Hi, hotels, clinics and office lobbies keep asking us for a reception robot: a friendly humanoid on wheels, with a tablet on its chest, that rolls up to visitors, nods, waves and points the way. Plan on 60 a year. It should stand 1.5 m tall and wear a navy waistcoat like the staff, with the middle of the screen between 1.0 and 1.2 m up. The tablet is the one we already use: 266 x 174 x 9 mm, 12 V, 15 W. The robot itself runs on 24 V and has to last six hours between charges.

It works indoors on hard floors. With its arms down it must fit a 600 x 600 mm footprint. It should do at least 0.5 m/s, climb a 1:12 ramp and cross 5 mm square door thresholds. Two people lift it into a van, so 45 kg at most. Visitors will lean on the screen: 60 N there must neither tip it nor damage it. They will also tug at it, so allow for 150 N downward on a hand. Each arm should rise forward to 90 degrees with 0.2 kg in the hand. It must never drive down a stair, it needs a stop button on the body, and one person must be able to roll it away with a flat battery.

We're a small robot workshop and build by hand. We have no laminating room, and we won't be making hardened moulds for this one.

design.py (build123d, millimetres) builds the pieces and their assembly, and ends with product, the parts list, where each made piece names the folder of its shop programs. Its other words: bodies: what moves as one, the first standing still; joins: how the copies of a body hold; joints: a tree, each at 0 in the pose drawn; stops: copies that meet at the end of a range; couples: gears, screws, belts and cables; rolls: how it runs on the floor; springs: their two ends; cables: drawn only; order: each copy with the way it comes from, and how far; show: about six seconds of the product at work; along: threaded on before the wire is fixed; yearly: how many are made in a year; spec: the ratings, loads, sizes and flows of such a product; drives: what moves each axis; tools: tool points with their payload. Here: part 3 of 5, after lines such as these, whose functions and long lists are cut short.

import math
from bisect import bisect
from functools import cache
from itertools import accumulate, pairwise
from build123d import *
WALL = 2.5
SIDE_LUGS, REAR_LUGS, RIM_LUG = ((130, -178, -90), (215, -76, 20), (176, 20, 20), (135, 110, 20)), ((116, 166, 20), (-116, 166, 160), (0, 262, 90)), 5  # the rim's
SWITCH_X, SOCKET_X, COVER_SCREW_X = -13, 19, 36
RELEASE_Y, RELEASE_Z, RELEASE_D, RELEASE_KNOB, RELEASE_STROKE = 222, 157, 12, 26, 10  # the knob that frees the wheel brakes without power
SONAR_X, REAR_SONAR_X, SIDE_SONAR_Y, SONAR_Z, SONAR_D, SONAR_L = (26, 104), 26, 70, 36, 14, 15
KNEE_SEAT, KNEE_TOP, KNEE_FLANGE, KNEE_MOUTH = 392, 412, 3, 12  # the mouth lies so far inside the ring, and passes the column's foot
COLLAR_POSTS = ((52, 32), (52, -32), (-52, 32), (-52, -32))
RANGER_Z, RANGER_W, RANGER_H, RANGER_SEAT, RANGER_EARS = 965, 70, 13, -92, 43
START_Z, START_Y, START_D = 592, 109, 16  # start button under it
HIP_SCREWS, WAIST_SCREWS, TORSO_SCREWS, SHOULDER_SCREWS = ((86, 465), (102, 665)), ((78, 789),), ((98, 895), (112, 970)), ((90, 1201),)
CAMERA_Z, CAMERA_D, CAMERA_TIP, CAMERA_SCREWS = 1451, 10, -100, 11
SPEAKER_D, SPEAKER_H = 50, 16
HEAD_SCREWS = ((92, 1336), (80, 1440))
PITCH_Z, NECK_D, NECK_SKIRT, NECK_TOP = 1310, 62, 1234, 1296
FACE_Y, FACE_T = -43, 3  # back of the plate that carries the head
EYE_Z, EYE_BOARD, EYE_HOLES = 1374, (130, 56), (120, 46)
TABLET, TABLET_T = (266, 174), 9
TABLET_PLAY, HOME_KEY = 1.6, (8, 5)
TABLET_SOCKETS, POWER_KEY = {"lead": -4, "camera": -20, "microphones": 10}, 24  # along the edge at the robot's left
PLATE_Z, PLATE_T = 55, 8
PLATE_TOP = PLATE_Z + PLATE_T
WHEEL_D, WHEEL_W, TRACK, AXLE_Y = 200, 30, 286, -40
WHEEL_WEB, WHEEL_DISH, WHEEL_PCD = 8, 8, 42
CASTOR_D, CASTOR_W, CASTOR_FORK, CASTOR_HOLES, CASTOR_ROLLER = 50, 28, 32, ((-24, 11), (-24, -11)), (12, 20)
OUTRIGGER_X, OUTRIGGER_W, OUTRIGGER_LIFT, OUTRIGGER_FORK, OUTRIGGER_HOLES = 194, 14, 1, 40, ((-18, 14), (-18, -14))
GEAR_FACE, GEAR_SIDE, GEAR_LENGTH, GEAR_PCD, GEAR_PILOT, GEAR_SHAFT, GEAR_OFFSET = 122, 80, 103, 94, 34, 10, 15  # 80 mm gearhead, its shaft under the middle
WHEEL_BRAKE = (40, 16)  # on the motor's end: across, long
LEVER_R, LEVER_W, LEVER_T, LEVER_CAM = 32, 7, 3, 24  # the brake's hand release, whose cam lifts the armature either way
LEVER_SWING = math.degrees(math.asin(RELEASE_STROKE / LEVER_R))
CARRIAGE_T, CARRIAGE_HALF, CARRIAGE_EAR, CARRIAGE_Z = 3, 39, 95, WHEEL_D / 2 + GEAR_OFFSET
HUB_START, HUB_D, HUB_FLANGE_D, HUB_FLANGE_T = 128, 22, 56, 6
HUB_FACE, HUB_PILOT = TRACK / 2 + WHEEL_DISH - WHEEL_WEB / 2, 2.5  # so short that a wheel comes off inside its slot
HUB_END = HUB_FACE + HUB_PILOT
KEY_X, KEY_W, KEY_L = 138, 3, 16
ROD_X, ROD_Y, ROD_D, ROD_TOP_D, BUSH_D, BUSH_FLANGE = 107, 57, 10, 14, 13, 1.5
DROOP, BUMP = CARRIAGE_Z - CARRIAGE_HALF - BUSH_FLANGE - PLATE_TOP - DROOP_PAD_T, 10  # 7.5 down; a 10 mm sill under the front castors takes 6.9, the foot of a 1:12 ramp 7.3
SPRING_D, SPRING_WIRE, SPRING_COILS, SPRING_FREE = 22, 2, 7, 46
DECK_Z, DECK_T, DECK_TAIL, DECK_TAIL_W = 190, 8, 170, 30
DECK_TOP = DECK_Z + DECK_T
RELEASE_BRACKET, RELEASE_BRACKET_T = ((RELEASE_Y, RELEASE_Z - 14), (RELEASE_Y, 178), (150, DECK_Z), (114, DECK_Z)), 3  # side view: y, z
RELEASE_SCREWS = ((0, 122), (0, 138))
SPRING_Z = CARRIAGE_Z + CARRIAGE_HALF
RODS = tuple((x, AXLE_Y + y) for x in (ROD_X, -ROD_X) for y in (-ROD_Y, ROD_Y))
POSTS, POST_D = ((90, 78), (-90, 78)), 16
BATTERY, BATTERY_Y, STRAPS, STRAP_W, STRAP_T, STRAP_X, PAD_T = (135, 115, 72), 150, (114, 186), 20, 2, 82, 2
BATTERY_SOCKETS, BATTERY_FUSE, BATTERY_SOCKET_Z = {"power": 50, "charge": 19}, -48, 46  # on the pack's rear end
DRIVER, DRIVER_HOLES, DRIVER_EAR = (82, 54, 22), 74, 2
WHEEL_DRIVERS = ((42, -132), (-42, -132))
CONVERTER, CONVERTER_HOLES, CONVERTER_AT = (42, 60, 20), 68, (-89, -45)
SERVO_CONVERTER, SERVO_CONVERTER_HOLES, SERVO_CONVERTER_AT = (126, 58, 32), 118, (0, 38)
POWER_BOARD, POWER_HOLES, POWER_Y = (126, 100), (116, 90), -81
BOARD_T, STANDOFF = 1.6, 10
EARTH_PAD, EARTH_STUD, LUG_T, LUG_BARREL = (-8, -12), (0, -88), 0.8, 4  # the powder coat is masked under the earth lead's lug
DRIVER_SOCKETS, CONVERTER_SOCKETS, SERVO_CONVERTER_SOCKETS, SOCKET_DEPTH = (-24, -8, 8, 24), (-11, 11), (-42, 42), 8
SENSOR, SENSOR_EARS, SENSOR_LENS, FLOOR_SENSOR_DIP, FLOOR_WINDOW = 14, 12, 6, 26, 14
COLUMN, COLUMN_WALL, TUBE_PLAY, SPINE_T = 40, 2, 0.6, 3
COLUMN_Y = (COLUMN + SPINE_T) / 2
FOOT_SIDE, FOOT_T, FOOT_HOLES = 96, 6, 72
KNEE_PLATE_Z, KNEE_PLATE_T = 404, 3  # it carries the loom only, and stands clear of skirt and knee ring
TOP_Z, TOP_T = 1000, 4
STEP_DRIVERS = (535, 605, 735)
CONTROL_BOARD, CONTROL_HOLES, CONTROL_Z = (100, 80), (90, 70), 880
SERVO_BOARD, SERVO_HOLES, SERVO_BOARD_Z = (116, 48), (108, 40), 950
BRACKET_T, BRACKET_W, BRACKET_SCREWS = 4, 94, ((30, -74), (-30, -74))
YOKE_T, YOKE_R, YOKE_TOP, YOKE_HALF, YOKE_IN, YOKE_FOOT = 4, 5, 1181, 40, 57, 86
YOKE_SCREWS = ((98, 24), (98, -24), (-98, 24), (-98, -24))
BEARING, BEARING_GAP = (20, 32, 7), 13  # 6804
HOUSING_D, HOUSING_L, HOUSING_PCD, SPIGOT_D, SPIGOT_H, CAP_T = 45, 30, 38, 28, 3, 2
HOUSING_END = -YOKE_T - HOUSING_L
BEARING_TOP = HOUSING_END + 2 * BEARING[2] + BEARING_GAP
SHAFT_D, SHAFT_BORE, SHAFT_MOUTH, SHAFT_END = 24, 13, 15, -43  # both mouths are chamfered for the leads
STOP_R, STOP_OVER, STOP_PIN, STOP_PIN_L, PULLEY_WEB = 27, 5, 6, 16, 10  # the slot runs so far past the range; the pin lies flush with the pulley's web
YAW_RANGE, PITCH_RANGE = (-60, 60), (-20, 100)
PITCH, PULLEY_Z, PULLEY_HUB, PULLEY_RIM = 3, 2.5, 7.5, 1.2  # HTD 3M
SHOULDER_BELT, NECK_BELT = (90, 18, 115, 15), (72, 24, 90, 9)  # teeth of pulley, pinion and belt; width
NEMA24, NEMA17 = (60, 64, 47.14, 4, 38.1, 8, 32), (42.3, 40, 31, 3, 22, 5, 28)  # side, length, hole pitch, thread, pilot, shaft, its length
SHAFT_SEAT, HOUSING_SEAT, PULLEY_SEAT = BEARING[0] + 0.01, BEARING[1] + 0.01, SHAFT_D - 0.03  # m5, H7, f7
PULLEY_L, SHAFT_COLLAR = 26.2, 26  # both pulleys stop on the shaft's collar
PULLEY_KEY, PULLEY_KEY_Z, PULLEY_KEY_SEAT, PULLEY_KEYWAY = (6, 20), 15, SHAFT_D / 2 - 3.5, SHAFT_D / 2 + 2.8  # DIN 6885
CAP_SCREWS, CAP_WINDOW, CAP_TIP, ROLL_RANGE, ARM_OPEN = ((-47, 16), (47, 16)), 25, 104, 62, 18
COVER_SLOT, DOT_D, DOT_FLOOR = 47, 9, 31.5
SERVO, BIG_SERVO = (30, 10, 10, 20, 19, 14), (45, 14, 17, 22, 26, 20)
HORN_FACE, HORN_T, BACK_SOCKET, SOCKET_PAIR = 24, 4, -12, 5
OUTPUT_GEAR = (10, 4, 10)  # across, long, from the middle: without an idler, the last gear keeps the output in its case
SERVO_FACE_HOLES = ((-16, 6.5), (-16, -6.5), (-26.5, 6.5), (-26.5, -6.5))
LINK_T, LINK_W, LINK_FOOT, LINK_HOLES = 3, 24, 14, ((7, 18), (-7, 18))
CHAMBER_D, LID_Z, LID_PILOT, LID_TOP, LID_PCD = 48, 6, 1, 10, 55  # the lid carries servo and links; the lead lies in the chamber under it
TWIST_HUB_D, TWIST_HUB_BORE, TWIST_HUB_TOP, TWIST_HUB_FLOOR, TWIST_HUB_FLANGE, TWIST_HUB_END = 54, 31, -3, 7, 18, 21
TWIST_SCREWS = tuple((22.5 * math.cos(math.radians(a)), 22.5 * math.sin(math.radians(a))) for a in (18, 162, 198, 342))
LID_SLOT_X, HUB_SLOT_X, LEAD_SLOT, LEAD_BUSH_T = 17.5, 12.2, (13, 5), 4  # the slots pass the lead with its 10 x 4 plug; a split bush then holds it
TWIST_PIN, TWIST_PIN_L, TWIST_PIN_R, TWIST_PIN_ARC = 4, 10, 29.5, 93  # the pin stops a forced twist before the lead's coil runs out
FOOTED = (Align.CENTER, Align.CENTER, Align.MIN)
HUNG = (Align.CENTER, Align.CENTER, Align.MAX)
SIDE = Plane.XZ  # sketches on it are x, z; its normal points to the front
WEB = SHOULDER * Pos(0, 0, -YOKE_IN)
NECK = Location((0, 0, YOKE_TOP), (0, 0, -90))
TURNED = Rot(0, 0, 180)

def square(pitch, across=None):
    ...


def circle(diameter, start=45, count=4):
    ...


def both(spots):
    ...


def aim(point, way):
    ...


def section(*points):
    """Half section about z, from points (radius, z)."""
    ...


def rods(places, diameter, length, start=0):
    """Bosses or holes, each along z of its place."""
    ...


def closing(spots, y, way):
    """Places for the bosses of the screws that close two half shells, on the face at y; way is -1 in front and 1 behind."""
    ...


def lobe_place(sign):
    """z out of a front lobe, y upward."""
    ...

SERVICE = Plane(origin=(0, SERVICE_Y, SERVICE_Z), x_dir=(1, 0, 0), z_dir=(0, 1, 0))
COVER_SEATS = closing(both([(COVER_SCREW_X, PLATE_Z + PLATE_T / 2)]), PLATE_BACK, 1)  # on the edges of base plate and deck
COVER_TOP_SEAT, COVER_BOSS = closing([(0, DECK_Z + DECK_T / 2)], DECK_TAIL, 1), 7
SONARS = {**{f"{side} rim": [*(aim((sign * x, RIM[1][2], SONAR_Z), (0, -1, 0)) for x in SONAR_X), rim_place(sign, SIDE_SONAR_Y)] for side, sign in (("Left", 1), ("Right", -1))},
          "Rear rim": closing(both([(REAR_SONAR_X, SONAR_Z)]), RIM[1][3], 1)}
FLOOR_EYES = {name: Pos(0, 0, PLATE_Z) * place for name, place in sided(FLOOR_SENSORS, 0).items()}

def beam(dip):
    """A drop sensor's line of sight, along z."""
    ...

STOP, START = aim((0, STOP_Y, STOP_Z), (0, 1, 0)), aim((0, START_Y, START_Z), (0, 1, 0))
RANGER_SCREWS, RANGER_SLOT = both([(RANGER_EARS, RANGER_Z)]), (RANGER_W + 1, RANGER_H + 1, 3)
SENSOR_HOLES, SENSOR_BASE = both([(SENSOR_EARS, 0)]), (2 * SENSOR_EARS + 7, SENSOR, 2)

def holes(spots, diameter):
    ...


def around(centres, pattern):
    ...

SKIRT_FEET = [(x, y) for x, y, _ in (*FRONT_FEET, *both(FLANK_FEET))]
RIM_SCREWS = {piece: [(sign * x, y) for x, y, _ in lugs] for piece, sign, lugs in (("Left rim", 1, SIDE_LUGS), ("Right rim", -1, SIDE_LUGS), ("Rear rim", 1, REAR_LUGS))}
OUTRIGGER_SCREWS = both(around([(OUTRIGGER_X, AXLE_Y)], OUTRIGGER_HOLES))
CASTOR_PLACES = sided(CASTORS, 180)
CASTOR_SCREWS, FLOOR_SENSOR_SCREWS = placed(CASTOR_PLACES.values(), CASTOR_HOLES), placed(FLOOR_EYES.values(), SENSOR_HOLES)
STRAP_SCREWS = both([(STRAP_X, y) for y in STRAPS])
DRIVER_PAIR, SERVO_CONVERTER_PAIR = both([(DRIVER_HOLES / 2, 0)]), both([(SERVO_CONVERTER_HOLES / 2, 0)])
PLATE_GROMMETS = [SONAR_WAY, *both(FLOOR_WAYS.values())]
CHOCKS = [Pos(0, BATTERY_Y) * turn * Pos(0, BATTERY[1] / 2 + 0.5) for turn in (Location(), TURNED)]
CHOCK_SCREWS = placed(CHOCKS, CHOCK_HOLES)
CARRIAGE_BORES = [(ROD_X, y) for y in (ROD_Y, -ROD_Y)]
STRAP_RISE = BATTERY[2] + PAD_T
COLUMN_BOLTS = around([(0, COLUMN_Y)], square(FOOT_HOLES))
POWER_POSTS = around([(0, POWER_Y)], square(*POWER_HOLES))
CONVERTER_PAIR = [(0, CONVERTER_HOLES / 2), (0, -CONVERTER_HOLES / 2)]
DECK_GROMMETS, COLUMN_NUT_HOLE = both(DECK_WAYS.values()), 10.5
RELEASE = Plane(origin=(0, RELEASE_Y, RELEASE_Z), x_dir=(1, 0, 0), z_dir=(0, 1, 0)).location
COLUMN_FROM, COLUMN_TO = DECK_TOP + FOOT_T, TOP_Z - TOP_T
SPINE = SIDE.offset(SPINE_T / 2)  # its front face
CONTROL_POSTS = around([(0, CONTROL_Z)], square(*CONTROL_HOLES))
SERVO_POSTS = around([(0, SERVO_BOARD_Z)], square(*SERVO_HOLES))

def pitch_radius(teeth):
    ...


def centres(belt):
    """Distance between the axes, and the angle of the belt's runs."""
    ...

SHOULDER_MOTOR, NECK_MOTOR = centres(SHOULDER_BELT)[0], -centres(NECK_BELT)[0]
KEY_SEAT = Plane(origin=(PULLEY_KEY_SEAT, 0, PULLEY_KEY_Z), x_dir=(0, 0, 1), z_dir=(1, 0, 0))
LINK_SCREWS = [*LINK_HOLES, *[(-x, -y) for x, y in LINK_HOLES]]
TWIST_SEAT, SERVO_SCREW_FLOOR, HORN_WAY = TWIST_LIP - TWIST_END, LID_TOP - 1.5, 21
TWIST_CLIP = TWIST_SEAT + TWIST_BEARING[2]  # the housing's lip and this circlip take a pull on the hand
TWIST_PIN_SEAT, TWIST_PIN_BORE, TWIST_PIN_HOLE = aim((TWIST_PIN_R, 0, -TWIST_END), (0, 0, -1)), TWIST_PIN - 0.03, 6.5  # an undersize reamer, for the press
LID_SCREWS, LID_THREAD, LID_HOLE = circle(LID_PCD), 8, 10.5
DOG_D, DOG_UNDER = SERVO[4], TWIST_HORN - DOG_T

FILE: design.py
FACE = SIDE.offset(-FACE_Y)
EYE_POSTS = around([(0, EYE_Z)], square(*EYE_HOLES))
HEAD_LINK_SCREWS = [(y, PITCH_Z + x) for x, y in LINK_SCREWS]
CAMERA_HOLES = both([(CAMERA_SCREWS, CAMERA_Z)])
FACE_TAPPED = {3: EYE_POSTS + HEAD_LINK_SCREWS}
FACE_WINDOW = (0, 1385)


def make_face_plate():
    """Its sketch's y is the height above the floor."""
    right = [(28, 1294), (98, 1328), (99, 1342), (86, 1446), (18, 1446), (18, 1461)]
    with BuildPart() as plate:
        with BuildSketch() as outline:
            Polygon(*right, *[(-x, z) for x, z in right[::-1]], align=None)
            fillet(outline.vertices(), 3)
            with Locations(FACE_WINDOW):
                RectangleRounded(96, 84, 12, mode=Mode.SUBTRACT)
            add([holes(both(HEAD_SCREWS), 5), holes(CAMERA_HOLES, 3.4), holes(FACE_TAPPED[3], 3)], mode=Mode.SUBTRACT)
        extrude(amount=FACE_T)
    return plate.part


def board(size, pitch, *more):
    with BuildPart() as blank:
        with BuildSketch():
            Rectangle(*size)
            add([holes(square(*pitch), 3.2), *more], mode=Mode.SUBTRACT)
        extrude(amount=BOARD_T)
    return blank.part


def make_power_board():
    return board(POWER_BOARD, POWER_HOLES, holes([EARTH_PAD], 2))


def make_control_board():
    return board(CONTROL_BOARD, CONTROL_HOLES)


def make_servo_board():
    return board(SERVO_BOARD, SERVO_HOLES)


def make_eye_board():
    return board(EYE_BOARD, EYE_HOLES)


def make_wheel_spring():
    return ring(SPRING_D - 2 * SPRING_WIRE, SPRING_D, DECK_Z - SPRING_Z)


# ================================================================ bought parts
def ring(bore, outside, height):
    with BuildPart() as part:
        revolve(section((bore / 2, 0), (outside / 2, 0), (outside / 2, height), (bore / 2, height)), Axis.Z)
    return part.part


def turned(*points):
    with BuildPart() as part:
        revolve(section(*points), Axis.Z)
    return part.part


HEADS = {"ISO4762": {2.5: (4.5, 2.5, 2), 3: (5.5, 3, 2.5), 4: (7, 4, 3), 5: (8.5, 5, 4), 8: (13, 8, 6)},
         "ISO7380": {3: (5.7, 1.65, 2), 4: (7.6, 2.2, 2.5), 5: (9.5, 2.75, 3), 6: (10.5, 3.3, 4)},
         "TAPPING": {2.9: (5.5, 2.4, 1.6), 4.2: (8, 3.5, 2.4)}}  # across, high, key


@cache
def make_screw(name):
    standard, size = name.split()
    d, length = map(float, size.lstrip("M").split("x"))
    across, high, key = HEADS[standard][d]
    tip = [(0.1 * d, -length), (d / 2, 0.8 * d - length)] if standard == "TAPPING" else [(0.38 * d, -length), (d / 2, 0.12 * d - length)]
    crown = {"ISO4762": [(across / 2, 0.9 * high), (0.45 * across, high)], "ISO7380": [(across / 2, 0.15 * high), (0.45 * across, 0.4 * high), (0.22 * across, high)],
             "TAPPING": [(across / 2, 0.58 * high), (0.33 * across, high)]}[standard]
    with BuildPart() as screw:
        revolve(section((0, -length), *tip, (d / 2, 0), (across / 2, 0), *crown, (0, high)), Axis.Z)
        with BuildSketch(Plane.XY.offset(high)):
            RegularPolygon(key / 2, 6, major_radius=False)
        extrude(amount=-0.55 * high, mode=Mode.SUBTRACT)
    return screw.part


def make_set_screw(d, length):
    return turned((0, -length), (0.38 * d, -length), (d / 2, 0.12 * d - length), (d / 2, 0), (d / 4, 0), (d / 4, -d / 2), (0, -d / 2))


def hexagon(flats, height, bore):
    with BuildPart() as part:
        with BuildSketch():
            RegularPolygon(flats / 2, 6, major_radius=False)
            Circle(bore / 2, mode=Mode.SUBTRACT)
        extrude(amount=height)
    return part.part

def make_standoff():
    with BuildPart() as standoff:
        add(hexagon(5.5, STANDOFF, 3))
        revolve(section((0, -6), (1.5, -6), (1.5, 3), (0, 3)), Axis.Z)
    return standoff.part


def make_circlip(groove_d, outside, thickness):
    lugs = groove_d / 2 + 1.5
    with BuildPart() as clip:
        with BuildSketch():
            Circle(outside / 2)
            with Locations((0, -lugs)):
                RectangleRounded(11.6, 5, 1.5)
                Rectangle(3.6, 8, mode=Mode.SUBTRACT)
            add([holes([(0, 0)], groove_d), holes(both([(3.8, -lugs - 0.3)]), 2)], mode=Mode.SUBTRACT)
        extrude(amount=thickness)
    return clip.part


CASTOR_AXLE, OUTRIGGER_AXLE = ((0, 0, CASTOR_D / 2 + lift - PLATE_Z) for lift in (0, OUTRIGGER_LIFT))


def fixed_fork(width, length, axle, spots):
    """It hangs under z = 0, with its flange toward -x."""
    half = width / 2 + 0.5
    with BuildPart() as fork:
        with BuildSketch(Plane.YZ):
            with Locations(axle[1:]):
                Circle(7)
            Rectangle(length, 2, align=(Align.CENTER, Align.MAX))
            make_hull()
        extrude(amount=half + 2, both=True)
        with Locations((0, 0, -2)):
            Box(2 * half, 60, 60, align=HUNG, mode=Mode.SUBTRACT)
        with BuildSketch():
            Rectangle(6 - spots[0][0], length, align=(Align.MAX, Align.CENTER))
            add(holes(spots, 4.4), mode=Mode.SUBTRACT)
        extrude(amount=-2)
        with Locations(axle):
            Cylinder(3, 2 * half + 4, rotation=(0, 90, 0))
    return fork.part


def make_castor_fork():
    return fixed_fork(CASTOR_W, CASTOR_FORK, CASTOR_AXLE, CASTOR_HOLES)


def make_castor_wheel():
    """Two staggered rows of four barrel rollers, drawn as one with their hub."""
    r, (d, length), w = CASTOR_D / 2, CASTOR_ROLLER, CASTOR_W / 2 + 0.3
    end = math.sqrt(r * r - length * length / 4) - r + d / 2
    with BuildPart() as roller:
        with BuildSketch(SIDE):
            with BuildLine():
                ThreePointArc((end, -length / 2), (d / 2, 0), (end, length / 2))
                Polyline((end, length / 2), (0, length / 2), (0, -length / 2), (end, -length / 2))
            make_face()
        revolve(axis=Axis.Z)
    with BuildPart() as wheel:
        revolve(section((3.05, -w), (6, -w), (6, 0.5 - w), (r - d / 2 + 1, 0.5 - w), (r - d / 2 + 1, w - 0.5), (6, w - 0.5), (6, w), (3.05, w)), Axis.Z)
        for way, start in ((1, 0), (-1, 45)):
            with Locations((0, 0, way * CASTOR_W / 4)), PolarLocations(r - d / 2, 4, start):
                add(Rot(90, 0, 0) * TURNED * roller.part)
    return wheel.part


def make_outrigger_fork():
    return fixed_fork(OUTRIGGER_W, OUTRIGGER_FORK, OUTRIGGER_AXLE, OUTRIGGER_HOLES)


def make_outrigger_wheel():
    r, w = CASTOR_D / 2, OUTRIGGER_W / 2
    return turned((3.05, -w - 0.3), (6, -w - 0.3), (6, -w), (r - 2, -w), (r, 2 - w), (r, w - 2), (r - 2, w), (6, w), (6, w + 0.3), (3.05, w + 0.3))


GEAR_SCREWS = around([(-GEAR_OFFSET, 0)], circle(GEAR_PCD))
LEVER = Pos(-GEAR_OFFSET, 0, -GEAR_LENGTH - WHEEL_BRAKE[1] / 2) * TURNED  # on the gearmotor; the lever points along x


def make_gearmotor():
    """Its origin is on the shaft, in the gearhead's face."""
    with BuildPart() as motor:
        for length, side, radius in ((58, GEAR_SIDE, 5), (GEAR_LENGTH, GEAR_SIDE - 4, 20)):
            with BuildSketch():
                with Locations((-GEAR_OFFSET, 0)):
                    RectangleRounded(side, side, radius)
            extrude(amount=-length)
        with Locations((-GEAR_OFFSET, 0, -GEAR_LENGTH)):
            Cylinder(WHEEL_BRAKE[0] / 2, WHEEL_BRAKE[1], align=HUNG)
        with BuildSketch(Plane(LEVER)):  # room for the release lever
            with PolarLocations(LEVER_R / 2, 2, -LEVER_SWING - 1, 2 * LEVER_SWING + 2, endpoint=True):
                Rectangle(LEVER_R, LEVER_W)
            Polygon((0, 0), (LEVER_R, -RELEASE_STROKE), (LEVER_R, RELEASE_STROKE), align=None)
            Circle(LEVER_CAM / 2 + 0.05)
        extrude(amount=LEVER_T / 2 + 0.05, both=True, mode=Mode.SUBTRACT)
        Cylinder(GEAR_PILOT / 2, 2.5, align=FOOTED)
        with Locations((0, 0, 2.5)):
            Hole(7.55, 22.5)
        extrude(holes(GEAR_SCREWS, 5), amount=-12, mode=Mode.SUBTRACT)
    return motor.part


def make_brake_lever():
    with BuildPart() as lever:
        with BuildSketch():
            Circle(LEVER_CAM / 2)
            SlotCenterPoint((LEVER_R / 2, 0), (LEVER_R, 0), LEVER_W)
            add(holes([(LEVER_R, 0)], 3), mode=Mode.SUBTRACT)
        extrude(amount=LEVER_T / 2, both=True)
    return lever.part


RELEASE_BARREL, RELEASE_COLLAR, RELEASE_EYE, RELEASE_TAIL = 34, 26, 49, 52  # behind the bracket's face


def make_release_barrel():
    r, top = RELEASE_D / 2, 4 + RELEASE_STROKE - RELEASE_COLLAR
    return turned((3.05, 2), (8, 2), (8, 0), (r, 0), (r, -14), (r - 0.8, -14), (r - 0.8, -RELEASE_BARREL), (3.05, -RELEASE_BARREL),
                  (3.05, -RELEASE_COLLAR), (4.1, -RELEASE_COLLAR), (4.1, top), (3.05, top))


def make_release_knob():
    r = RELEASE_KNOB / 2
    with BuildPart() as knob:
        revolve(section((0, -RELEASE_TAIL), (3, -RELEASE_TAIL), (3, -RELEASE_COLLAR), (4, -RELEASE_COLLAR), (4, 4 - RELEASE_COLLAR), (3, 4 - RELEASE_COLLAR),
                        (3, 8), (5, 8), (6, 15), (r, 17), (r, 21), (r - 3, 23), (0, 24)), Axis.Z)
        with Locations((0, 0, -RELEASE_EYE)):  # the eye for the wires' nipples
            Cylinder(1.5, 6, rotation=(0, 90, 0), mode=Mode.SUBTRACT)
    return knob.part


SHAFT_TIP = 26


def make_gearmotor_shaft():
    collar = HUB_START - GEAR_FACE
    with BuildPart() as shaft:
        revolve(section((0, -19.95), (7.5, -19.95), (7.5, collar), (GEAR_SHAFT / 2, collar), (GEAR_SHAFT / 2, SHAFT_TIP - 0.5), (GEAR_SHAFT / 2 - 0.5, SHAFT_TIP),
                        (2, SHAFT_TIP), (2, SHAFT_TIP - 12), (0, SHAFT_TIP - 12)), Axis.Z)
        with Locations(aim((GEAR_SHAFT / 2 - 1.8, 0, KEY_X - GEAR_FACE), (1, 0, 0))):
            add(make_key(KEY_W, KEY_L), mode=Mode.SUBTRACT)
    return shaft.part


def make_key(width, length):
    with BuildPart() as key:
        with BuildSketch():
            SlotOverall(length, width)
        extrude(amount=width)
    return key.part


def make_wheel_centre():
    w, r, low, high = WHEEL_W / 2 - 1, WHEEL_D / 2 - 16, WHEEL_DISH - WHEEL_WEB / 2, WHEEL_DISH + WHEEL_WEB / 2
    with BuildPart() as centre:
        revolve(section((HUB_D / 2 + 0.05, low), (34, low), (40, low + 2), (r - 4, -2), (r - 3, -w), (r, -w), (r, w), (r - 3, w), (r - 4, 2), (40, high - 2),
                        (34, high), (HUB_D / 2 + 0.05, high)), Axis.Z)
        extrude(holes(circle(WHEEL_PCD), 5.5) + holes(circle(118, 0, 8), 30), amount=w, both=True, mode=Mode.SUBTRACT)
    return centre.part


def make_tyre():
    w, r = WHEEL_W / 2, WHEEL_D / 2
    with BuildPart() as tyre:
        revolve(section((r - 16, -w), (r, -w), (r, w), (r - 16, w)), Axis.Z)
        fillet(tyre.edges().filter_by(GeomType.CIRCLE).group_by(SortBy.RADIUS)[-1], 10)
    return tyre.part


def eared_box(size, ear_x, ear_y, sockets):
    """A module with two ears on its base, for M3."""
    with BuildPart() as box:
        Box(size[0] - 16 * bool(ear_x), size[1], size[2], align=FOOTED)
        fillet(box.edges().filter_by(Axis.Z), 2)
        with BuildSketch():
            Rectangle(2 * ear_x + 8 if ear_x else size[0] - 8, 2 * ear_y + 8 if ear_y else size[1] - 8)
            add(holes([(ear_x, ear_y), (-ear_x, -ear_y)], 3.4), mode=Mode.SUBTRACT)
        extrude(amount=DRIVER_EAR)
        with Locations(*[(x, 0, size[2]) for x in sockets]):  # keyed sockets
            Box(12, 9, SOCKET_DEPTH, align=HUNG, mode=Mode.SUBTRACT)
    return box.part


def make_battery():
    with BuildPart() as battery:
        Box(*BATTERY, align=FOOTED)
        fillet(battery.edges().filter_by(Axis.Y), 5)
        with Locations(Pos(0, BATTERY[1] / 2, BATTERY_SOCKET_Z)):
            with Locations(*[(x, 0, 0) for x in BATTERY_SOCKETS.values()]):  # keyed sockets
                Box(16, 2 * SOCKET_DEPTH, 8, mode=Mode.SUBTRACT)
            with Locations((BATTERY_FUSE, 0, 0)):  # the main fuse under its cap
                Box(24, 16, 10)
    return battery.part


def make_stepper(size, brake=None):
    side, length, pitch, thread, pilot, shaft, _ = size
    with BuildPart() as motor:
        Box(side, side, length, align=HUNG)
        chamfer(motor.edges().filter_by(Axis.Z), 3)
        with BuildSketch(Plane.XY.offset(-8)):  # the stack between the end caps
            Rectangle(side, side)
            Circle(0.6 * side, mode=Mode.SUBTRACT)
        extrude(amount=18 - length, mode=Mode.SUBTRACT)
        Cylinder(pilot / 2, 1.6, align=FOOTED)
        with Locations((0, 0, 1.6)):
            Hole(shaft / 2 + 0.05, 16.6)
        extrude(holes(square(pitch), thread), amount=-6, mode=Mode.SUBTRACT)
        if brake:
            with Locations((0, 0, -length)):
                Cylinder(brake[0] / 2, brake[1], align=HUNG)
    return motor.part


def make_stepper_shaft(size):
    d, length = size[5:]
    with BuildPart() as shaft:
        revolve(section((0, -14.95), (d / 2, -14.95), (d / 2, length - 0.4), (d / 2 - 0.4, length), (0, length)), Axis.Z)
        with Locations((d - 0.5, 0, 6)):
            Box(d, d, length, align=FOOTED, mode=Mode.SUBTRACT)
    return shaft.part


def set_screws(teeth):
    return (90, 180) if pitch_radius(teeth) > STOP_R else (0, 90)


def pulley_length(teeth, width):
    return PULLEY_L if pitch_radius(teeth) > STOP_R else width + 1.3 + 2 * PULLEY_RIM + PULLEY_HUB


def set_screw_places(teeth, width, radius):
    return [Rot(0, 0, turn) * aim((radius, 0, pulley_length(teeth, width) - PULLEY_HUB / 2), (1, 0, 0)) for turn in set_screws(teeth)]


def make_pulley(teeth, width, bore, hub, screw):
    """The teeth lie next to z = 0, close to the bearings, and the hub beyond them; a large one has a keyway, a hollow face and a hole for the stop pin."""
    r, face, length = pitch_radius(teeth) - 0.38, width + 1.3, pulley_length(teeth, width)
    with BuildPart() as pulley:
        with BuildSketch(Plane.XY.offset(PULLEY_RIM)):
            Circle(r)
            with PolarLocations(r, teeth):
                Polygon((0.3, 1.2), (-1.3, 0.6), (-1.3, -0.6), (0.3, -1.2), align=None, mode=Mode.SUBTRACT)
        extrude(amount=face)
        with Locations((0, 0, 0), (0, 0, PULLEY_RIM + face)):
            Cylinder(r + 2.3, PULLEY_RIM, align=FOOTED)
        with Locations((0, 0, length)):
            Cylinder(hub / 2, length - face - 2 * PULLEY_RIM, align=HUNG)
        Hole(bore / 2)
        add(rods(set_screw_places(teeth, width, 0), screw, hub), mode=Mode.SUBTRACT)
        if r > STOP_R:
            revolve(section((hub / 2, PULLEY_WEB), (r - 3, PULLEY_WEB), (r - 3, 30), (hub / 2, 30)), Axis.Z, mode=Mode.SUBTRACT)
            with BuildSketch():
                Rectangle(PULLEY_KEYWAY, PULLEY_KEY[0], align=(Align.MIN, Align.CENTER))
                add(holes([(STOP_R, 0)], STOP_PIN - 0.02))  # P7
            extrude(amount=length, mode=Mode.SUBTRACT)
    return pulley.part


def make_belt(belt):
    """The pulley is at the origin, the pinion along x."""
    big, small, (distance, angle) = pitch_radius(belt[0]), pitch_radius(belt[1]), centres(belt)
    wrap, run = big * (math.pi / 2 + angle), distance * math.cos(angle)

    def at(s, out):  # s along the pitch line from the pulley's far side
        way, s = (1, s) if s <= belt[2] * PITCH / 2 else (-1, belt[2] * PITCH - s)
        turn = math.pi - min(s, wrap) / big - max(s - wrap - run, 0) / small
        share = min(max((s - wrap) / run, 0), 1)
        r = big + (small - big) * share + out
        return distance * share + r * math.cos(turn), way * r * math.sin(turn)

    teeth = [at(k * PITCH + u, out) for k in range(belt[2]) for u, out in ((-0.85, -0.33), (-0.4, -1.45), (0.4, -1.45), (0.85, -0.33))]
    whole, back = belt[2] * PITCH, 0.8
    with BuildPart() as loop:
        with BuildSketch():
            with BuildLine():
                a, b, c, d = (at(s, back) for s in (wrap, wrap + run, whole - wrap - run, whole - wrap))
                Line(a, b), ThreePointArc(b, at(whole / 2, back), c), Line(c, d), ThreePointArc(d, at(0, back), a)
            make_face()
            Polygon(*teeth[::-1], align=None, mode=Mode.SUBTRACT)
        extrude(amount=belt[3] / 2, both=True)
    return loop.part


READER_H = 7


def make_encoder_reader():
    with BuildPart() as reader:
        revolve(section((15.5, 0), (23, 0), (23, READER_H), (15.5, READER_H)).rotate(Axis.Z, -58), Axis.Z, 116)
        extrude(holes(circle(HOUSING_PCD, -45)[:2], 3.2), amount=READER_H, mode=Mode.SUBTRACT)
    return reader.part


def make_servo_case(size, face_holes, side_holes):
    """The horn turns about z and the body lies toward -x; one that is held by its side has an idler opposite the horn."""
    behind, before, half, deep, horn, _ = size
    with BuildPart() as case:
        with BuildSketch() as outline:
            with Locations(((before - behind) / 2, 0)):
                Rectangle(before + behind, 2 * half)
            fillet(outline.vertices().group_by(Axis.X)[-1], 7)
            fillet(outline.vertices().group_by(Axis.X)[0], 2)
        extrude(amount=deep, both=True)
        ends = [Rot(turn, 0, 0) for turn in ((0, 180) if side_holes else (0,))]
        add(rods(ends, 5.1, deep) + rods(ends, horn + 0.4, 9, HORN_FACE - HORN_T - 0.4), mode=Mode.SUBTRACT)
        if not side_holes:
            d, length, start = OUTPUT_GEAR
            add(rods([Location()], d + 0.1, length + 0.1, start - 0.05), mode=Mode.SUBTRACT)
        add(rods([Pos(x, y, deep) for x, y in face_holes] + [aim((x, half, z), (0, 1, 0)) for x, z in side_holes], 2.5, 6, -6), mode=Mode.SUBTRACT)
        with Locations(*[(-behind, 0, side) if side_holes else (BACK_SOCKET, side, -deep) for side in (SOCKET_PAIR, -SOCKET_PAIR)]):  # keyed bus sockets
            Box(*((6, 10, 4) if side_holes else (10, 4, 6)), mode=Mode.SUBTRACT)
    return case.part


def make_servo_output(size, idler=True):
    r, low = size[4] / 2, HORN_FACE - HORN_T
    half = [(0, HORN_FACE - 5), (2, HORN_FACE - 5), (2, HORN_FACE), (r, HORN_FACE), (r, low), (4, low), (4, low - 0.35), (2.5, low - 0.35)]
    with BuildPart() as output:
        revolve(section(*half, *([(x, -z) for x, z in half[::-1]] if idler else [(2.5, 0.05), (0, 0.05)])), Axis.Z)
        if not idler:
            add(rods([Location()], *OUTPUT_GEAR))
        extrude(holes(circle(size[5]), 2.5), amount=HORN_FACE, both=True, mode=Mode.SUBTRACT)
    return output.part


def make_tablet():
    with BuildPart() as tablet:
        with BuildSketch():
            RectangleRounded(*TABLET, 5)
        extrude(amount=-TABLET_T)
        with BuildSketch():  # the display inside its black border
            Rectangle(236, 146)
            with Locations((0, -78)):
                RectangleRounded(*HOME_KEY, 1)
        extrude(amount=-0.2, mode=Mode.SUBTRACT)
        with Locations(*[(TABLET[0] / 2, y, -TABLET_T / 2) for y in TABLET_SOCKETS.values()]):
            Box(2 * SOCKET_DEPTH, 9, 3.5, mode=Mode.SUBTRACT)
        with Locations((TABLET[0] / 2, POWER_KEY, -TABLET_T / 2)):
            Box(0.8, 9, 2.5)
    return tablet.part


def make_drop_sensor(dip):
    """It hangs under z = 0 and looks toward -y, dipping so many degrees."""
    with BuildPart() as sensor:
        with BuildSketch():
            RectangleRounded(*SENSOR_BASE)
            add(holes(SENSOR_HOLES, 3.4), mode=Mode.SUBTRACT)
        extrude(amount=-2)
        Box(SENSOR, SENSOR, SENSOR, align=HUNG)
        with Locations(beam(dip)):
            Cylinder(4, 11, align=FOOTED)
    return sensor.part


def make_range_sensor():
    with BuildPart() as sensor:
        with BuildSketch():
            RectangleRounded(2 * RANGER_EARS + 8, 18, 2)
            add(holes(both([(RANGER_EARS, 0)]), 3.2), mode=Mode.SUBTRACT)
        extrude(amount=-2)
        with BuildSketch(Plane.XY.offset(-8)):
            RectangleRounded(RANGER_W, RANGER_H, 2)
        extrude(amount=21)
    return sensor.part


def make_camera():
    with BuildPart() as camera:
        Box(2 * CAMERA_SCREWS + 8, 18, 14, align=FOOTED)
        Cylinder(CAMERA_D / 2, FACE_Y - FACE_T - CAMERA_TIP, align=FOOTED)
        extrude(holes(both([(CAMERA_SCREWS, 0)]), 3), amount=7, mode=Mode.SUBTRACT)
    return camera.part


def make_main_switch():
    with BuildPart() as switch:
        Box(25, 33, 2, align=FOOTED)
        Box(22, 30, 20, align=HUNG)
        with Locations(Pos(0, 0, 2) * Rot(10, 0, 0)):
            Box(19, 26, 5)
        with Locations((0, 0, -WALL - 0.05)):  # its catches
            Box(10, 31.4, 3, align=HUNG)
    return switch.part


def make_bush():
    return turned((ROD_D / 2, BUSH_FLANGE), (8, BUSH_FLANGE), (8, 0), (BUSH_D / 2, 0), (BUSH_D / 2, -8), (BUSH_D / 2 - 0.4, -8.5), (ROD_D / 2, -8.5))


def make_grommet(hole, plate):
    r = hole / 2
    return turned((r - 2.5, -2), (r + 0.4, -2), (r + 1.2, 0), (r, 0), (r, plate), (r + 1.2, plate), (r + 0.4, plate + 2), (r - 2.5, plate + 2))


def make_ring_lug():
    with BuildPart() as lug:
        with BuildSketch():
            Circle(4)
            Rectangle(LUG_BARREL, 8, align=(Align.CENTER, Align.MAX))
            Circle(2.15, mode=Mode.SUBTRACT)
        extrude(amount=LUG_T)
        with BuildSketch(SIDE.offset(6)):
            with Locations((0, LUG_BARREL / 2)):
                Circle(LUG_BARREL / 2)
                Rectangle(LUG_BARREL, LUG_BARREL / 2, align=(Align.CENTER, Align.MAX))
                Circle(1.3, mode=Mode.SUBTRACT)
        extrude(amount=6)
    return lug.part


def make_clinch_nut():
    return turned((2.5, 2), (4.35, 2), (4.35, 0), (3.2, 0), (3.2, -0.9), (2.5, -0.9))


def make_column_nut():
    r = COLUMN_NUT_HOLE / 2
    return turned((4, 5.5), (6.35, 5.5), (6.35, 0), (r, 0), (r, -1.4), (4, -1.4))


def make_dowel(d, length):
    r = d / 2
    return turned((0, 0), (r - 0.4, 0), (r, 0.4), (r, length - 0.4), (r - 0.4, length), (0, length))


def make_charge_socket():
    return turned((0, -15), (6, -15), (6, -9), (8, -9), (8, 0), (9.5, 0), (9.5, 1.5), (8, 1.5), (8, 7), (6.5, 7), (6.5, -3), (0, -3))


def make_sonar():
    r = SONAR_D / 2
    return turned((0, -SONAR_L), (r, -SONAR_L), (r, 0), (r + 1.5, 0), (r + 1.5, 1.2), (r - 1, 1.6), (0, 1.6))


def make_stop_button():
    return turned((0, -13), (11, -13), (11, 0), (14.75, 0), (14.75, 11), (10, 11), (10, 20), (20, 22), (20, 33), (16, 38), (0, 39))


def make_start_button():
    r = START_D / 2
    return turned((0, -22), (6, -22), (6, -12), (r, -12), (r, 0), (9, 0), (9, 1.5), (6, 1.5), (6, 1.8), (0, 1.8))


def make_stop_contacts():
    with BuildPart() as contacts:
        revolve(section((11, 0), (14.5, 0), (14.5, -14), (11, -14)), Axis.Z)
        with Locations((0, 0, -12)):
            Box(30, 36, 32, align=HUNG)
    return contacts.part


def make_speaker():
    r = SPEAKER_D / 2
    return turned((0, -1), (8, -3), (r - 3, 2), (r, 2), (r, 0), (r - 2.5, 0), (r - 3, -3), (16, -7), (16, 2 - SPEAKER_H), (0, 2 - SPEAKER_H))


# ================================================================ fitting: where each copy stands, on which body, and how it gets there
PLACES, BODIES, JOINS, JOINTS, COUPLES, DRIVES, STOPS, SPRINGS, TOOLS, ORDER = {}, {"base": []}, [], [], [], [], [], [], [], []
UP, DOWN, FRONT, BEHIND = (0, 0, 1), (0, 0, -1), (0, -1, 0), (0, 1, 0)
FLIP = Rot(180, 0, 0)


def point(place, x=0, y=0, z=0):
    return [round(v, 3) for v in (place * Pos(x, y, z)).position]


def along(place, x=0, y=0, z=1):
    return [round(v, 5) for v in (place * Pos(x, y, z)).position - place.position]


def stand(piece, place=Location(), body="base"):
    PLACES.setdefault(piece, []).append(place)
    BODIES.setdefault(body, []).append(name := f"{piece}-{len(PLACES[piece])}")
    return name


def put(steps, names, way=None, travel=0, **more):
    steps.append({"put": [names] if isinstance(names, str) else list(names), **({"from": list(way), "travel": travel} if way else {}), **more})
    return names


def fit(steps, piece, place=Location(), way=None, travel=0, body="base", **more):
    return put(steps, stand(piece, place, body), way, travel, **more)


def screw(steps, size, places, body="base", clear=2):
    """Screws whose heads bear at places, with z out of the work. Those that go into metal, and all set screws, get medium threadlocker."""
    ways = {}
    for place in places:
        ways.setdefault(tuple(along(place)), []).append(stand("Screw " + size.replace("ISO4762 ", "").replace("ISO7380", "button").replace("TAPPING", "tapping"), place, body))
    for way, names in ways.items():
        put(steps, names, way, float(size.split("x")[1]) + clear)
    return [name for names in ways.values() for name in names]


def group(steps, name, inner, way=None, travel=0, **more):
    steps.append({"group": name, "steps": inner})
    put(steps, "@" + name, way, travel, **more)


def on(place, spots, z=0, turn=Location()):
    return [place * Pos(x, y, z) * turn for x, y in spots]


def hinge(name, parent, child, place, reach=None, way=1, **more):
    JOINTS.append({"name": name, "type": "hinge", "on": parent, "moves": child, "at": point(place), "axis": along(place, z=way), **({"range": list(reach)} if reach else {}), **more})


def opened(side):
    """The controller swings the arm clear of waistcoat and tablet before it raises it forward."""
    return {f"{side} shoulder roll": ARM_OPEN}


def drive(joint, by, rated, peak, speed, brake=False):
    DRIVES.append({"joint": joint, "by": list(by), "rated": rated, "peak": peak, "speed": speed, "brake": brake})


def mount_board(steps, piece, face, spots, centre, body="base"):
    put(steps, [stand("Standoff", place, body) for place in on(face, spots)], along(face), 8)
    name = fit(steps, piece, face * Pos(*centre, STANDOFF), along(face), 30, body)
    screw(steps, "ISO4762 M3x6", on(face, spots, STANDOFF + BOARD_T), body)
    return name


def mount_module(steps, piece, face, centre, spots):
    fit(steps, piece, face * Pos(*centre), along(face), 40)
    screw(steps, "ISO4762 M3x6", on(face, around([centre], spots), DRIVER_EAR))


def bearing(steps, size, place, fixed, turning, way):
    return put(steps, [stand(f"Bearing {size} outer", place, fixed), stand(f"Bearing {size} inner", place, turning)], way, 35)


UNDERSIDE, FLOOR, DECK = Pos(0, 0, PLATE_Z), Pos(0, 0, PLATE_TOP), Pos(0, 0, DECK_TOP)
SIDES = (("left", 1, Location()), ("right", -1, TURNED))


def fit_wheel(side, sign, turn):
    axle = Pos(0, AXLE_Y, WHEEL_D / 2) * turn
    shaft, slide, wheel, steps = axle * Rot(0, 90, 0), f"{side} carriage", f"{side} wheel", []
    out, seat = along(shaft), axle * Pos(0, 0, GEAR_OFFSET)
    carriage = fit(steps, "Carriage", seat, body=slide)
    bushes = [fit(steps, "Bush", place, along(place), 15, slide) for place in on(seat, CARRIAGE_BORES, CARRIAGE_HALF) + on(seat, CARRIAGE_BORES, -CARRIAGE_HALF, FLIP)]
    JOINS.extend([bush, carriage, "press"] for bush in bushes)
    face, release = shaft * Pos(0, 0, GEAR_FACE), f"{side} brake lever"
    *motor, _ = put(steps, [stand("Gearmotor", face, slide), stand("Gearmotor shaft", face, wheel), stand("Brake lever", face * LEVER, release)], along(shaft, z=-1), 70)
    screw(steps, "ISO7380 M5x12", on(shaft, GEAR_SCREWS, GEAR_FACE + CARRIAGE_T), slide)
    fit(steps, "Key", shaft * aim((GEAR_SHAFT / 2 - 1.8, 0, KEY_X), (1, 0, 0)), DOWN, 45, wheel)
    fit(steps, "Wheel hub", shaft, out, 35, wheel)
    fit(steps, "Hub washer", shaft * Pos(0, 0, HUB_END), out, 10, wheel)
    screw(steps, "ISO4762 M4x12", [shaft * Pos(0, 0, HUB_END + 1.5)], wheel)
    _, tyre = put(steps, [stand(piece, shaft * Pos(0, 0, TRACK / 2), wheel) for piece in ("Wheel centre", "Tyre")], out, 35)
    screw(steps, "ISO7380 M5x14", on(shaft, circle(WHEEL_PCD), HUB_FACE + WHEEL_WEB), wheel)
    spots = [point(place)[:2] for place in on(axle, CARRIAGE_BORES)]
    pads = put(ORDER, [stand("Droop pad", place) for place in on(FLOOR, spots)], UP, 10)
    JOINS.extend([pad, "Base plate-1", "glue"] for pad in pads)
    group(ORDER, f"{side} drive", steps, UP, 80)
    guides = put(ORDER, [stand("Guide rod", place) for place in on(FLOOR, spots)], UP, 160)
    screw(ORDER, "ISO7380 M6x20", on(UNDERSIDE, spots, 0, FLIP))
    for x, y in spots:
        SPRINGS.append({"copy": fit(ORDER, "Wheel spring", Pos(x, y, SPRING_Z), UP, 70), "from": [slide, [x, y, SPRING_Z]], "to": ["base", [x, y, DECK_Z]]})
    JOINTS.append({"name": f"{side} suspension", "type": "slide", "on": "base", "moves": slide, "at": [*spots[0], CARRIAGE_Z], "axis": UP, "range": [-DROOP, BUMP]})
    STOPS.extend([{"joint": f"{side} suspension", "at": -DROOP, "between": [bushes[2], pads[0]]}, {"joint": f"{side} suspension", "at": BUMP, "between": [bushes[0], guides[0]]}])
    hinge(wheel, slide, wheel, shaft * Pos(0, 0, HUB_START - 10), way=sign)
    hinge(release, slide, release, face * LEVER, way=-sign)
    COUPLES.append({"follows": release, "drive": "brake release", "ratio": round(LEVER_SWING / RELEASE_STROKE, 3), "cable": True})  # a wire from eye to eye
    # 0.191 N m x 50, 80 % through the gears, and a quarter more for a short time; 0.63 m/s.
    # The two brakes hold 60 N at the tyres, twice the pull of a 1:12 ramp, and stop the robot in 0.13 m without pitching it
    drive(wheel, motor, 7.6, 9.5, 360, True)
    return [wheel, tyre]


def fit_release(steps):
    """Pulled and latched, the knob draws both brake levers by wires and cuts the drives: about 30 N then rolls the robot, with the pack flat or out."""
    fit(steps, "Release bracket", way=DOWN, travel=20)
    screw(steps, "ISO7380 M4x10", on(Pos(0, 0, DECK_Z), RELEASE_SCREWS, -RELEASE_BRACKET_T, FLIP))
    unit = put(steps, [stand("Release barrel", RELEASE), stand("Release knob", RELEASE, "release knob")], BEHIND, 55)
    fit(steps, "Release nut", RELEASE * Pos(0, 0, -RELEASE_BRACKET_T) * FLIP, FRONT, 50)
    JOINTS.append({"name": "brake release", "type": "slide", "on": "base", "moves": "release knob", "at": point(RELEASE), "axis": BEHIND, "range": [0, RELEASE_STROKE], "holds_by": unit})
    STOPS.extend({"joint": "brake release", "at": end, "between": unit} for end in (0, RELEASE_STROKE))


def fit_chassis():
    fit(ORDER, "Base plate", UNDERSIDE)
    put(ORDER, [stand("Grommet", place) for place in on(UNDERSIDE, PLATE_GROMMETS)], UP, 16)
    fit(ORDER, "Ring lug", FLOOR * Pos(*EARTH_STUD), UP, 10)
    screw(ORDER, "ISO4762 M4x8", on(FLOOR, [EARTH_STUD], LUG_T))
    wheels = []
    for name, spot in CASTOR_PLACES.items():
        place, castor = UNDERSIDE * spot, f"{name} castor"
        axle = place * Pos(CASTOR_AXLE) * Rot(0, 90, 0)
        _, wheel = put(ORDER, [stand("Castor fork", place), stand("Castor wheel", axle, castor)], DOWN, 20)
        hinge(castor, "base", castor, axle)
        wheels.append([castor, wheel])
    for side, _, turn in SIDES:
        place = UNDERSIDE * Pos(0, AXLE_Y) * turn * Pos(OUTRIGGER_X, 0)
        axle = place * Pos(OUTRIGGER_AXLE) * Rot(0, 90, 0)
        put(ORDER, [stand("Outrigger fork", place), stand("Outrigger wheel", axle, f"{side} outrigger")], DOWN, 20)
        hinge(f"{side} outrigger", "base", f"{side} outrigger", axle)
    screw(ORDER, "ISO7380 M4x10", on(UNDERSIDE, CASTOR_SCREWS + OUTRIGGER_SCREWS, -2, FLIP))
    put(ORDER, [stand("Floor sensor", place) for place in FLOOR_EYES.values()], DOWN, 20)
    screw(ORDER, "ISO4762 M3x6", on(UNDERSIDE, FLOOR_SENSOR_SCREWS, -2, FLIP))
    for piece, sonars in SONARS.items():
        steps = []
        rim = fit(steps, piece)
        JOINS.extend([fit(steps, "Sonar", place, along(place), 25), rim, "glue"] for place in sonars)
        JOINS.append([fit(steps, piece.replace("rim", "bumper"), way={"Left rim": (1, -1, 0), "Right rim": (-1, -1, 0)}.get(piece, BEHIND), travel=60), rim, "glue"])
        group(ORDER, piece.lower(), steps, DOWN, 60)
        screw(ORDER, "ISO7380 M4x12", on(UNDERSIDE, RIM_SCREWS[piece], -RIM_LUG, FLIP))
    mount_module(ORDER, "Servo converter", FLOOR, SERVO_CONVERTER_AT, SERVO_CONVERTER_PAIR)
    for centre in WHEEL_DRIVERS:
        mount_module(ORDER, "Wheel driver", FLOOR, centre, DRIVER_PAIR)
    wheels = [fit_wheel(*side) for side in SIDES] + wheels
    fit(ORDER, "Battery", FLOOR * Pos(0, BATTERY_Y), UP, 160)
    for y in STRAPS:
        steps = []
        strap = fit(steps, "Battery strap", FLOOR * Pos(0, y))
        JOINS.append([fit(steps, "Battery pad", FLOOR * Pos(0, y, STRAP_RISE), DOWN, 90), strap, "glue"])
        group(ORDER, f"strap {y}", steps, UP, 160)
    put(ORDER, [stand("Battery chock", FLOOR * place) for place in CHOCKS], UP, 160)
    screw(ORDER, "ISO4762 M4x8", on(FLOOR, STRAP_SCREWS + CHOCK_SCREWS, STRAP_T))
    put(ORDER, [stand("Deck post", place) for place in on(FLOOR, POSTS)], UP, 160)
    screw(ORDER, "ISO7380 M6x20", on(UNDERSIDE, POSTS, 0, FLIP))
    steps = []
    deck = fit(steps, "Deck", Pos(0, 0, DECK_Z))
    JOINS.extend([fit(steps, "Column nut", place, DOWN, 10), deck, "press"] for place in on(Pos(0, 0, DECK_Z), COLUMN_BOLTS, 0, FLIP))
    fit_release(steps)
    group(ORDER, "deck", steps, UP, 60)
    screw(ORDER, "ISO7380 M6x20", on(DECK, [*RODS, *POSTS]))
    put(ORDER, [stand("Deck grommet", Pos(x, y, DECK_Z)) for x, y in DECK_GROMMETS], UP, 14)
    mount_module(ORDER, "Converter", DECK, CONVERTER_AT, CONVERTER_PAIR)
    mount_board(ORDER, "Power board", DECK, POWER_POSTS, (0, POWER_Y))
    return wheels


def fit_column():
    steps = []
    tube = fit(steps, "Column", Pos(0, COLUMN_Y, COLUMN_FROM))
    for piece, place, way, travel in (("Knee plate", Pos(0, 0, KNEE_PLATE_Z), DOWN, 220), ("Column foot", Pos(0, COLUMN_Y, DECK_TOP), DOWN, 20),
                                      ("Spine", SPINE.location, FRONT, 110), ("Top plate", Pos(0, 0, COLUMN_TO), UP, 20)):
        JOINS.append([fit(steps, piece, place, way, travel), tube, "weld"])  # MIG, stitched
    for z, piece in zip(STEP_DRIVERS, ("Stepper driver",) * 3):
        mount_module(steps, piece, SPINE.location, (0, z), DRIVER_PAIR)
    mount_board(steps, "Control board", SPINE.location, CONTROL_POSTS, (0, CONTROL_Z))
    mount_board(steps, "Servo board", SPINE.location, SERVO_POSTS, (0, SERVO_BOARD_Z))
    for piece, plate, z in (("Knee cleat", "Knee plate-1", KNEE_PLATE_Z + KNEE_PLATE_T), ("Top cleat", "Top plate-1", TOP_Z)):
        JOINS.append([fit(steps, piece, Pos(0, 0, z), UP, 10), plate, "glue"])  # slipped onto the loom first, then taped down
    group(ORDER, "column", steps, path=[[0, 0, 60], [0, -COLUMN_Y / 2, 0], [0, 0, 170]])
    screw(ORDER, "ISO4762 M8x20", on(DECK, COLUMN_BOLTS, FOOT_T))


def fit_skirt():
    """The skirt is bonded on the bench and let down over the chassis, which stands on a trestle; the column then goes in through its mouth."""
    steps = []
    skirt = fit(steps, "Skirt")
    for piece, way in (("Front foot", DOWN), ("Left foot", DOWN), ("Right foot", DOWN), ("Skirt panel", FRONT), ("Knee lip", UP)):
        JOINS.append([fit(steps, piece, way=way, travel=40), skirt, "glue"])
    for side, sign, _ in SIDES:
        JOINS.append([fit(steps, f"{side.capitalize()} bead", lobe_place(sign), UP, 40), skirt, "glue"])
    JOINS.append([fit(steps, "Knee ring", Pos(0, 0, KNEE_SEAT), UP, 20), "Knee lip-1", "glue"])
    group(ORDER, "skirt", steps, UP, 220)
    screw(ORDER, "TAPPING 4.2x22", on(UNDERSIDE, SKIRT_FEET, 0, FLIP))


def fit_service_cover():
    steps, panel = [], SERVICE.location
    lobe = fit(steps, "Rear lobe")
    JOINS.append([fit(steps, "Rear bead", way=FRONT, travel=30), lobe, "glue"])
    JOINS.append([fit(steps, "Main switch", panel * Pos(SWITCH_X, 0), BEHIND, 50), lobe, "snap"])
    fit(steps, "Charge socket", panel * Pos(SOCKET_X, 0), BEHIND, 50)
    fit(steps, "Socket nut", panel * Pos(SOCKET_X, 0, -WALL) * FLIP, FRONT, 120)
    group(ORDER, "service cover", steps, BEHIND, 150)
    screw(ORDER, "ISO7380 M4x16", [seat * Pos(0, 0, COVER_BOSS) for seat in COVER_SEATS + COVER_TOP_SEAT], clear=70)

def fit_belt_joint(steps, name, body, plate, kind, reach, way=1, **more):
    """Housing, bearings, hollow shaft, encoder, stepper and belt on one face of the yoke."""
    belt, motor, motor_x, bolt, torque = (NECK_BELT, NEMA17, NECK_MOTOR, "ISO7380 M3x8", 0.42) if kind == "Neck" else (SHOULDER_BELT, NEMA24, SHOULDER_MOTOR, "ISO7380 M4x8", 1.9)
    out, back, rotor, ratio = along(plate), along(plate, z=-1), f"{name} rotor", belt[0] / belt[1]
    inner = []
    fit(inner, "Bearing housing", plate)
    rings = [bearing(inner, 6804, plate * Pos(0, 0, BEARING_TOP - BEARING[2]), "base", body, back)[1]]
    fit(inner, "Bearing spacer", plate * Pos(0, 0, HOUSING_END + BEARING[2]), back, 30)
    fit(inner, "Inner spacer", plate * Pos(0, 0, HOUSING_END + BEARING[2]), back, 30, body)
    rings.append(bearing(inner, 6804, plate * Pos(0, 0, HOUSING_END), "base", body, back)[1])
    end = plate * Pos(0, 0, HOUSING_END - CAP_T) * Rot(0, 0, -90)
    fit(inner, "Bearing cap", end, back, 10)
    fit(inner, "Encoder reader", end * Rot(0, 0, 90) * FLIP, back, 10)
    screw(inner, "ISO4762 M3x16", on(end, circle(HOUSING_PCD)[:2], -READER_H, FLIP))
    screw(inner, "ISO4762 M3x8", on(end, circle(HOUSING_PCD)[2:], 0, FLIP))
    group(steps, f"{name} bearings", inner, path=[along(plate, z=-6), [0, -100, 0]])
    screw(steps, "ISO7380 M3x10", on(plate, circle(HOUSING_PCD)))

    turn = (180 if motor_x < 0 else 0) + 180 / belt[1] * (belt[2] % 2)
    flange = plate * Pos(motor_x, 0, -YOKE_T)
    case, axle = put(steps, [stand(f"{kind} stepper", flange), stand(f"{kind} stepper shaft", flange * Rot(0, 0, turn), rotor)], path=[along(plate, z=-motor[6] - 1), [0, 100, 0]])
    screw(steps, bolt, on(plate * Pos(motor_x, 0), square(motor[2])))

    inner, hub = [], plate * Pos(0, 0, PULLEY_Z)
    shaft = fit(inner, "Hollow shaft", plate, body=body)
    fit(inner, "Pulley key", plate * KEY_SEAT.location, along(plate, 1, 0, 0), 20, body)
    pulley = fit(inner, f"{kind} pulley", hub, back, 80, body)
    JOINS.append([fit(inner, "Stop pin", hub * Pos(STOP_R, 0, PULLEY_WEB - STOP_PIN_L), back, 60, body), pulley, "press"])
    for place in set_screw_places(belt[0], belt[3], PULLEY_SEAT / 2 + 6):
        fit(inner, "Set screw M5x6", hub * place, along(hub * place), 40, body)
    group(steps, f"{name} shaft", inner, out, 60)
    JOINS.extend([ring, shaft, "press"] for ring in rings)
    fit(steps, "Circlip", plate * Pos(0, 0, HOUSING_END - 1.2), back, 14, body)
    JOINS.append([fit(steps, "Encoder ring", plate * Pos(0, 0, SHAFT_END + 1), back, 8, body), shaft, "glue"])

    hub = plate * Pos(motor_x, 0, PULLEY_Z) * Rot(0, 0, turn)
    pinion = fit(steps, f"{kind} pinion", hub, out, 25, rotor)
    for spot, flat in zip(set_screw_places(belt[1], belt[3], motor[5] / 2 + 5), (0.5, 0)):
        place = hub * spot * Pos(0, 0, -flat)
        fit(steps, "Set screw M4x5", place, along(place), 8, rotor)
    # The endless belt goes on together with the pinion, and the motor is then drawn back in its slots
    loop = fit(steps, f"{kind} belt", plate * Pos(0, 0, PULLEY_Z + PULLEY_RIM + belt[3] / 2 + 0.65) * Rot(0, 0, 180 * (motor_x < 0)), in_place="wound")
    hinge(name, "base", body, plate * Pos(0, 0, BEARING_TOP - 3), reach, way, **more)
    hinge(rotor, "base", rotor, flange, way=way)
    COUPLES.append({"follows": rotor, "drive": name, "between": [pinion, pulley], "belt": loop})
    # Rated: half of the holding torque; peak: pull-out. A shoulder's brake holds 5 N m, the loaded arm's 2.9, and slips if the hand is pushed with 20 N
    drive(name, (case, axle), round(torque * ratio / 2, 2), round(0.8 * torque * ratio, 2), *((60,) if kind == "Neck" else (45, True)))


def fit_yoke():
    steps = []
    yoke = fit(steps, "Yoke")
    for place in on(Pos(0, 0, TOP_Z + YOKE_T), YOKE_SCREWS):
        JOINS.append([fit(steps, "Clinch nut", place, UP, 8), yoke, "press"])
    fit_belt_joint(steps, "head yaw", "neck", NECK, "Neck", YAW_RANGE)
    for side, sign, turn in SIDES:
        fit_belt_joint(steps, f"{side} shoulder pitch", f"{side} shoulder", turn * WEB, "Shoulder", PITCH_RANGE, -sign, after=opened(side))
    fit(steps, "Collar", way=UP, travel=80)
    screw(steps, "TAPPING 4.2x16", on(Pos(0, 0, YOKE_TOP - YOKE_T), COLLAR_POSTS, 0, FLIP))
    group(ORDER, "yoke", steps, UP, 30)
    screw(ORDER, "ISO4762 M5x10", on(Pos(0, 0, COLUMN_TO), YOKE_SCREWS, 0, FLIP), clear=50)
    fit(ORDER, "Tablet bracket", way=FRONT, travel=80)
    screw(ORDER, "ISO7380 M4x8", on(Pos(0, 0, COLUMN_TO), BRACKET_SCREWS, 0, FLIP))


def close(steps, spots, y, size="TAPPING 4.2x16", place=Location(), body="base", way=1):
    screw(steps, size, [place * spot for spot in closing(spots, way * (y + 3), way)], body)


def bonded(shell, way):
    """The steps that give a formed half shell its frame."""
    steps = []
    skin_copy = fit(steps, shell)
    JOINS.append([fit(steps, f"{shell} frame", way=way, travel=130), skin_copy, "glue"])
    return steps


def fit_body_shells():
    fit(ORDER, "Waist front", way=FRONT, travel=130)
    fit(ORDER, "Waist back", way=BEHIND, travel=130)
    close(ORDER, both(WAIST_SCREWS), SPINE_T / 2)
    steps = bonded("Hip front", BEHIND)
    JOINS.append([fit(steps, "Hip panel", way=FRONT, travel=110), "Hip front-1", "glue"])
    group(ORDER, "hip front", steps, FRONT, 140)
    steps = bonded("Hip back", FRONT)
    fit(steps, "Stop button", STOP, BEHIND, 50)
    fit(steps, "Stop contacts", STOP * Pos(0, 0, -WALL), FRONT, 120)
    fit(steps, "Start button", START, BEHIND, 50)
    fit(steps, "Start nut", START * Pos(0, 0, -WALL) * FLIP, FRONT, 120)
    group(ORDER, "hip back", steps, BEHIND, 140)
    close(ORDER, both(HIP_SCREWS), SPINE_T / 2)
    steps = bonded("Chest", BEHIND)
    fit(steps, "Range sensor", SIDE.location * Pos(0, RANGER_Z, -RANGER_SEAT), BEHIND, 120)
    screw(steps, "TAPPING 2.9x9.5", closing(RANGER_SCREWS, RANGER_SEAT + 2, 1))
    group(ORDER, "chest", steps, FRONT, 140)
    group(ORDER, "back", bonded("Back", FRONT), BEHIND, 140)
    close(ORDER, both(TORSO_SCREWS), SPINE_T / 2)
    close(ORDER, both(SHOULDER_SCREWS), 0)


def servo(steps, kind, place, fixed, turning, way, travel, horn=0):
    return put(steps, [stand(f"{kind} case", place, fixed), stand(f"{kind} output", place * Rot(0, 0, horn), turning)], way, travel)


def horn_screws(steps, place, size, body):
    screw(steps, "ISO4762 M2.5x6", [spot for face in (place, place * FLIP) for spot in on(face, circle(size[5]), HORN_FACE + LINK_T)], body)


def twist_joint(name, pivot, link, length, body, turning, piece, reach, sign, carried=()):
    """A limb's fork, with the servo, bearing and hub that turn the next piece about the limb; carried: the steps that fit that piece out."""
    top, steps, inner = pivot * Pos(0, 0, -length), [], []
    up, down = along(top), along(top, z=-1)
    case = fit(steps, "Twist housing" if piece == "Knuckle" else "Wrist housing", top, body=body)
    outer_ring, inner_ring = bearing(steps, 6807, top * Pos(0, 0, TWIST_SEAT), body, turning, up)
    if piece == "Knuckle":  # no lead passes the wrist
        JOINS.append([fit(steps, "Twist pin", top * TWIST_PIN_SEAT * Pos(0, 0, -TWIST_PIN_L / 2), down, 22, body), case, "press"])
    hub = fit(inner, "Twist hub", top, body=turning)
    fit(inner, piece, top, down, 20, turning)
    screw(inner, "TAPPING 2.9x9.5", on(top, TWIST_SCREWS, -TWIST_HUB_FLANGE), turning)
    group(steps, f"{name} hub", [*inner, *carried], down, 30)
    JOINS.extend([[outer_ring, case, "press"], [inner_ring, hub, "press"]])  # the inner ring is backed through the open housing
    fit(steps, "Twist circlip", top * Pos(0, 0, TWIST_CLIP), up, 20, turning)
    inner = []
    lid = fit(inner, "Twist lid", top, body=body)
    if piece == "Knuckle":
        JOINS.append([fit(steps, "Lead bush", top * Pos(HUB_SLOT_X, 0, -TWIST_HUB_FLOOR), up, 20, turning), hub, "press"])
        JOINS.append([fit(inner, "Lead bush", top * Pos(LID_SLOT_X, 0, LID_TOP - LEAD_BUSH_T), up, 10, body), lid, "press"])
    parts = servo(inner, "Twist servo", top * Pos(0, 0, LID_TOP + SERVO[3]) * FLIP, body, turning, up, 20)
    screw(inner, "ISO4762 M2.5x6", on(top, SERVO_FACE_HOLES, SERVO_SCREW_FLOOR, FLIP), body)
    fit(inner, "Twist dog", top, down, 20, turning)
    screw(inner, "ISO4762 M2.5x8", on(top, circle(SERVO[5]), DOG_UNDER, FLIP), turning)
    group(steps, f"{name} lid", inner, up, 20)
    screw(steps, "ISO4762 M3x10", on(top, LID_SCREWS, LID_TOP), body)
    for turn in (Location(), TURNED):
        fit(steps, link, pivot * turn, along(pivot * turn, 0, 1, 0), 40, body)
    screw(steps, "ISO4762 M3x8", on(top, LINK_SCREWS, LID_TOP + LINK_T), body)
    hinge(name, body, turning, top * Pos(0, 0, -11), reach, sign)
    drive(name, parts, 1.2, 3.4, 90)
    return steps


def covers(piece, pivot, bosses, body, sign):
    fit(ORDER, f"{piece} front", pivot, along(pivot, 0, -sign, 0), 60, body)
    fit(ORDER, f"{piece} back", pivot, along(pivot, 0, sign, 0), 60, body)
    close(ORDER, bosses, 0, "TAPPING 2.9x9.5", pivot, body, sign)
    screw(ORDER, "ISO7380 M4x12", [pivot * spot for way in (1, -1) for spot in closing([(0, 0)], way * DOT_FLOOR, way)], body)
